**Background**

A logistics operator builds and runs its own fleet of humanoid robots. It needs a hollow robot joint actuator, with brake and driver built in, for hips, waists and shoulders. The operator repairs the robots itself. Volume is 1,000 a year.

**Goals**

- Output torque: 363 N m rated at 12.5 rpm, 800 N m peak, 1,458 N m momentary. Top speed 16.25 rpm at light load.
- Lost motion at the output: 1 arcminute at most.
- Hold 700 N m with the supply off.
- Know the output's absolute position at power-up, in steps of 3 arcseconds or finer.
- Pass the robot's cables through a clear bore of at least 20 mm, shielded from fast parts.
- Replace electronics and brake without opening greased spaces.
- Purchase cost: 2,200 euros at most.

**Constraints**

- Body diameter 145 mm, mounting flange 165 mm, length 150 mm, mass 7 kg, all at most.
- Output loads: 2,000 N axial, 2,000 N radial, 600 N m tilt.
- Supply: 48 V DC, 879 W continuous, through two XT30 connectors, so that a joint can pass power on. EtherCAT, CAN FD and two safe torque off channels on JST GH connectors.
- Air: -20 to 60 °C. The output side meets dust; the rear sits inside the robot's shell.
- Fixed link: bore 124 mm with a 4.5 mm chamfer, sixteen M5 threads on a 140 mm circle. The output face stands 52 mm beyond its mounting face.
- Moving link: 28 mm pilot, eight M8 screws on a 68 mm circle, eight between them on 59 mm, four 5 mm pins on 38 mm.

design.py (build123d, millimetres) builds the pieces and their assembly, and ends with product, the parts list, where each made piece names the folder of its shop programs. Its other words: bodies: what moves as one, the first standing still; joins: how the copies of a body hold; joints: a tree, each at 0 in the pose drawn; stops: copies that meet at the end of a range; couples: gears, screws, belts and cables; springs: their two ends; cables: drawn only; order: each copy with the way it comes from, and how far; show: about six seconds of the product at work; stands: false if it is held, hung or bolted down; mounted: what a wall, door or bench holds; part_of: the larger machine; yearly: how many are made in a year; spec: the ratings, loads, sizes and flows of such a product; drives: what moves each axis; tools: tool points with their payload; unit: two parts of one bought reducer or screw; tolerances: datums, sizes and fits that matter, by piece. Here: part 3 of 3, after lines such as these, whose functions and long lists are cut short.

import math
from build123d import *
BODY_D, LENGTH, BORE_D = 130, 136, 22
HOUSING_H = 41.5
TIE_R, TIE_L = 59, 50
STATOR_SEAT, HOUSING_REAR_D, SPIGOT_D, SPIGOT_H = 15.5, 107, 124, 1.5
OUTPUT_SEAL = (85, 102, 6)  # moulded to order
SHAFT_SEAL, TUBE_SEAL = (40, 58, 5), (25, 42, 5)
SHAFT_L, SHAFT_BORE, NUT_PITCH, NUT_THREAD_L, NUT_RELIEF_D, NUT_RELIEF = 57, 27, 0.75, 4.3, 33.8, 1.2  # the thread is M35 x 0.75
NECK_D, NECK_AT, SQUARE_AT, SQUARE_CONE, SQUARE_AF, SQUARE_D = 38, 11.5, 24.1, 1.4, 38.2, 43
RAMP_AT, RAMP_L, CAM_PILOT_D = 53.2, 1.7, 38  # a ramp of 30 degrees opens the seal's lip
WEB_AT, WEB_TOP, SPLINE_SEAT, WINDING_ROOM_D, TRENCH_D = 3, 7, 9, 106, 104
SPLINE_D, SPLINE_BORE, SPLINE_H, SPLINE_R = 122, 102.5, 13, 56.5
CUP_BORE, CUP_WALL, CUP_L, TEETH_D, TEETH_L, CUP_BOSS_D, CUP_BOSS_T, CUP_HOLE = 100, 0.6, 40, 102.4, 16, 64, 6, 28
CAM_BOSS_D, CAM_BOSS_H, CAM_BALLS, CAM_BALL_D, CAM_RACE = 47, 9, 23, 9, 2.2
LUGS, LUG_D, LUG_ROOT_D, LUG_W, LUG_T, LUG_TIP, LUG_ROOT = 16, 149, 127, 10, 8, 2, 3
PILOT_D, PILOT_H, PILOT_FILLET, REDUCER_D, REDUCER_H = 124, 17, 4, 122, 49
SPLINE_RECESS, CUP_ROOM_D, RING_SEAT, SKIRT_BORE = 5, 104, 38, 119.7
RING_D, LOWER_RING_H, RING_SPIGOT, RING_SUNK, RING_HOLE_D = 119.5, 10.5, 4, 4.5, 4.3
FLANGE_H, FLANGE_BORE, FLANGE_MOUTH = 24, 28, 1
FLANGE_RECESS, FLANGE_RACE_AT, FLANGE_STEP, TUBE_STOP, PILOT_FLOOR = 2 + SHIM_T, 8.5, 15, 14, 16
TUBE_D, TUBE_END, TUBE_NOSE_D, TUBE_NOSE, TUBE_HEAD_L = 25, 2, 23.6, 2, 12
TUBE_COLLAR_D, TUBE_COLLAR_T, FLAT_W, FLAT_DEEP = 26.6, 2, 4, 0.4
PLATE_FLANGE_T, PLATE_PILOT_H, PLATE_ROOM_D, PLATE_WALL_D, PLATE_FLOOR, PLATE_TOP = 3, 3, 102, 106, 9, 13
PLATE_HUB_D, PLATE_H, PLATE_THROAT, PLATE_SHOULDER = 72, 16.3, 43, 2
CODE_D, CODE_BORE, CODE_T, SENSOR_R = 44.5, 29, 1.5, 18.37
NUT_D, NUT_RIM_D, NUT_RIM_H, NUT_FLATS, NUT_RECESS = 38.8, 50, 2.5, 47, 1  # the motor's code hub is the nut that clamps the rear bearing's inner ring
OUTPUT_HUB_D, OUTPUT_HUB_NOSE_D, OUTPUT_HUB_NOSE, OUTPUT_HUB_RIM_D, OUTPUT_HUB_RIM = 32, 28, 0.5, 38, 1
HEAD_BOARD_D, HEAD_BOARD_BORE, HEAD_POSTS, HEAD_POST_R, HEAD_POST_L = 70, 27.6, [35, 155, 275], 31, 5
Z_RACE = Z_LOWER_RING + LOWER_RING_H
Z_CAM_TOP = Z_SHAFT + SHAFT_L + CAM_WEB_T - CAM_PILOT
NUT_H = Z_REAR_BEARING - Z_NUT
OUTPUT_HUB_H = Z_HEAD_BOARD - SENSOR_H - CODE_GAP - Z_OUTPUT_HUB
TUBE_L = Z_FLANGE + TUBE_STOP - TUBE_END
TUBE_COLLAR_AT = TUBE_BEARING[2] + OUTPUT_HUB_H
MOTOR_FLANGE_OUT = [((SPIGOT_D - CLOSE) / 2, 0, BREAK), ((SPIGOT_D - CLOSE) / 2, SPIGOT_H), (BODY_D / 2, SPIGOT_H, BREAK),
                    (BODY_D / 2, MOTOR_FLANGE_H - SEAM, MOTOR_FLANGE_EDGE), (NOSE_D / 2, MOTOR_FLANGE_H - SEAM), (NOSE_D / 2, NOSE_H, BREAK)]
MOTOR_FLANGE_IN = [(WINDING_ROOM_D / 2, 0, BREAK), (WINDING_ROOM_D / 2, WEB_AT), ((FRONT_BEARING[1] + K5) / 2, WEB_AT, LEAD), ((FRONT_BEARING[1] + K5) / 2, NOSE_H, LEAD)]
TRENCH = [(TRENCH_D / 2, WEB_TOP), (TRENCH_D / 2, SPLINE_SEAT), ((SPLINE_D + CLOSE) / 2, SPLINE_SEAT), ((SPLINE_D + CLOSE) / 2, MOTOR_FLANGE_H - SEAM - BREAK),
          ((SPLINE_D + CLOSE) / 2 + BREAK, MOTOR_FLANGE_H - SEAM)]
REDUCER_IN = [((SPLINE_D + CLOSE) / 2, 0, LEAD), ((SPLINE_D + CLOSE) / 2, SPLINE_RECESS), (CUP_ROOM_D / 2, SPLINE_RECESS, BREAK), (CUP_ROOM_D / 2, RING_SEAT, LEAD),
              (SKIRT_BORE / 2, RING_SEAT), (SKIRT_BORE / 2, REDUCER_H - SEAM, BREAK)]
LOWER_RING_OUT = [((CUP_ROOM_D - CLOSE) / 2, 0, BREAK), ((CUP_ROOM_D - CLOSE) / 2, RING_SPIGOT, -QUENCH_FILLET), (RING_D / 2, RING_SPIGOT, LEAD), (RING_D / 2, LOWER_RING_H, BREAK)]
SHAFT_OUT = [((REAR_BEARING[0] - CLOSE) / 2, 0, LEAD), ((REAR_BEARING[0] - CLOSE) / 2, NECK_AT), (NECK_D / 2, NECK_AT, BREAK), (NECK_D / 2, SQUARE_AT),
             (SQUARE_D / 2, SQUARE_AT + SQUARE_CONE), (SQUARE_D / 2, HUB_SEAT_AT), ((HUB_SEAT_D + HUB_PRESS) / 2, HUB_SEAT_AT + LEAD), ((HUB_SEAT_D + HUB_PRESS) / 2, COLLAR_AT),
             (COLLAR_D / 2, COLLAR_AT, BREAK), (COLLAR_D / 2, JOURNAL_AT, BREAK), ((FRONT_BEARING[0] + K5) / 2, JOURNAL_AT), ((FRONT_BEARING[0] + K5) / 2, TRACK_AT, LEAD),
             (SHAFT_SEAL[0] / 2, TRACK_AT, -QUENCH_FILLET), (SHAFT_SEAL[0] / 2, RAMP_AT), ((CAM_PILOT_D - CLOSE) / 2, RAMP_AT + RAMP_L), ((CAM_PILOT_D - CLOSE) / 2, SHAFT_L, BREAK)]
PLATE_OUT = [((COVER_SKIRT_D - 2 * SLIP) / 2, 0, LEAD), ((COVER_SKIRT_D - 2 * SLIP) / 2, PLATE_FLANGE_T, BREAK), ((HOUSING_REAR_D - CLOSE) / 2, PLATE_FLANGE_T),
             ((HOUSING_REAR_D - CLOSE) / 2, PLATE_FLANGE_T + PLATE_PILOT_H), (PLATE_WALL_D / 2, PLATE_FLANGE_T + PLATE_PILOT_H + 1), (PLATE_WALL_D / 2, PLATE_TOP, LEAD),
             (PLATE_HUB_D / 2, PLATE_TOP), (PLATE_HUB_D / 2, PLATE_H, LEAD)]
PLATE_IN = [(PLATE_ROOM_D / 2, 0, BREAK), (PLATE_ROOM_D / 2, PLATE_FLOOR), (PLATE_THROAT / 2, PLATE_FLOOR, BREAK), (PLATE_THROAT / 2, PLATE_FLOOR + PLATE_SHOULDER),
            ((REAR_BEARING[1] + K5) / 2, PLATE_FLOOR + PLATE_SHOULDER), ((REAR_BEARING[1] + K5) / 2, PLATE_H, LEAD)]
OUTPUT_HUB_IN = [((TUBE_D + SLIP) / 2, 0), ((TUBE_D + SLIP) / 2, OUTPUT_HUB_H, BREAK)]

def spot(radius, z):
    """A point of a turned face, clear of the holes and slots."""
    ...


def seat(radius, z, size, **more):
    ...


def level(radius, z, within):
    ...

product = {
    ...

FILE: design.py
    "tolerances": {
        "Reducer housing": {"datums": [spot(SPLINE_R, SPLINE_RECESS), spot(REDUCER_IN[0][0], SPLINE_RECESS / 2)],
                            "features": [seat(REDUCER_IN[0][0], SPLINE_RECESS / 2, "H6"), seat(CUP_ROOM_D / 2, RING_SEAT - 2, "H6", position=0.015),
                                         seat(PILOT_D / 2, PILOT_H - 3, "h7"), level(SPLINE_R, RING_SEAT, 0.03)]},
        "Motor flange": {"datums": [spot(SPLINE_R, SPLINE_SEAT), spot(TRENCH[2][0], SPLINE_SEAT + 4)],
                         "features": [seat(TRENCH[2][0], SPLINE_SEAT + 4, "H6"), seat(MOTOR_FLANGE_IN[2][0], WEB_TOP, "H6", position=0.025, ra=0.8),
                                      seat(MOTOR_FLANGE_OUT[0][0], SPIGOT_H / 2, "h6", position=0.025), level(TIE_R + 2, 0, 0.03)]},
        "Motor housing": {"datums": [spot(TIE_R, HOUSING_H - SPIGOT_H), spot(SPIGOT_D / 2, HOUSING_H - SPIGOT_H / 2)],
                          "features": [seat(SPIGOT_D / 2, HOUSING_H - SPIGOT_H / 2, "H6"), seat(HOUSING_REAR_D / 2, PLATE_PILOT_H, "H6", position=0.025), level(TIE_R, 0, 0.03)]},
        "Rear plate": {"datums": [spot(TIE_R, PLATE_FLANGE_T), spot(PLATE_OUT[2][0], PLATE_FLANGE_T + PLATE_PILOT_H / 2)],
                       "features": [seat(PLATE_OUT[2][0], PLATE_FLANGE_T + PLATE_PILOT_H / 2, "h6"), seat(PLATE_IN[-1][0], PLATE_TOP, "H6", position=0.015, ra=0.8),
                                    level(HEAD_POST_R, PLATE_FLOOR, 0.03), level(PLATE_THROAT / 2 + 1, PLATE_FLOOR + PLATE_SHOULDER, 0.03)]},
        "Lower outer ring": {"features": [seat(LOWER_RING_OUT[0][0], RING_SPIGOT - 1, "h5")]},
        "Output flange": {"datums": [spot(CUP_BOSS_D / 2 - 2, FLANGE_RECESS)],
                          "features": [seat(FLANGE_BORE / 2, PILOT_FLOOR + 3, "H6"), seat(TUBE_D / 2, TUBE_STOP / 2, "H6"), seat(OUTPUT_SEAL[0] / 2, FLANGE_H - 4, "h8", ra=0.4),
                                       level(BORE_D / 2 + 0.5, TUBE_STOP, 0.03)]},
        "Output tube": {"datums": [spot(BORE_D / 2 + 0.4, TUBE_L)],
                        "features": [seat(TUBE_D / 2, Z_CAM_TOP + CAM_BOSS_H - TUBE_END, "h6", ra=0.4), level(TUBE_COLLAR_D / 2 - 0.4, TUBE_COLLAR_AT, 0.04)]},
        "Motor shaft": {"features": [seat(SHAFT_SEAL[0] / 2, RAMP_AT - 1, "h8", ra=0.4), seat(SHAFT_OUT[-1][0], SHAFT_L - 1, "h5", position=0.01), seat(SHAFT_OUT[0][0], NECK_AT - 3, "h5")]},
        "Motor code hub": {"datums": [spot(NUT_D / 2 - 1, NUT_H)], "features": [level(CODE_D / 2 - 2, NUT_RECESS, 0.03)]},
        "Output code hub": {"datums": [spot(CODE_BORE / 2 - 1, OUTPUT_HUB_H)],
                            "features": [seat(OUTPUT_HUB_IN[0][0], OUTPUT_HUB_H / 2, "H6"), level(OUTPUT_HUB_RIM_D / 2 - 1, OUTPUT_HUB_H - CODE_T, 0.03)]},
    },
    "stands": False,
    "mounted": ["Reducer housing-1"],
    "part_of": "humanoid robot",
    "spec": {
        "size": [LUG_D, LUG_D, LENGTH], "grams": 6150, "volts": 48, "watts": 879, "celsius": [-20, 60], "rpm": 2600,
        "mates": [["Reducer housing-1", "PCD 140"], ["Output flange-1", "PCD 68"], ["Output flange-1", "M8"]],
        "loads": [{"joint": "output", "newton_metres": 1458},  # the momentary limit
                  {"on": "Output flange-1", "newtons": 2000, "way": [0, 0, -1], "at": [0, 0, LENGTH]},
                  {"on": "Output flange-1", "newtons": 2000, "way": [1, 0, 0], "at": [0, 0, Z_RACE + 300]}],  # with the allowed tilt of 600 N m
    },
}
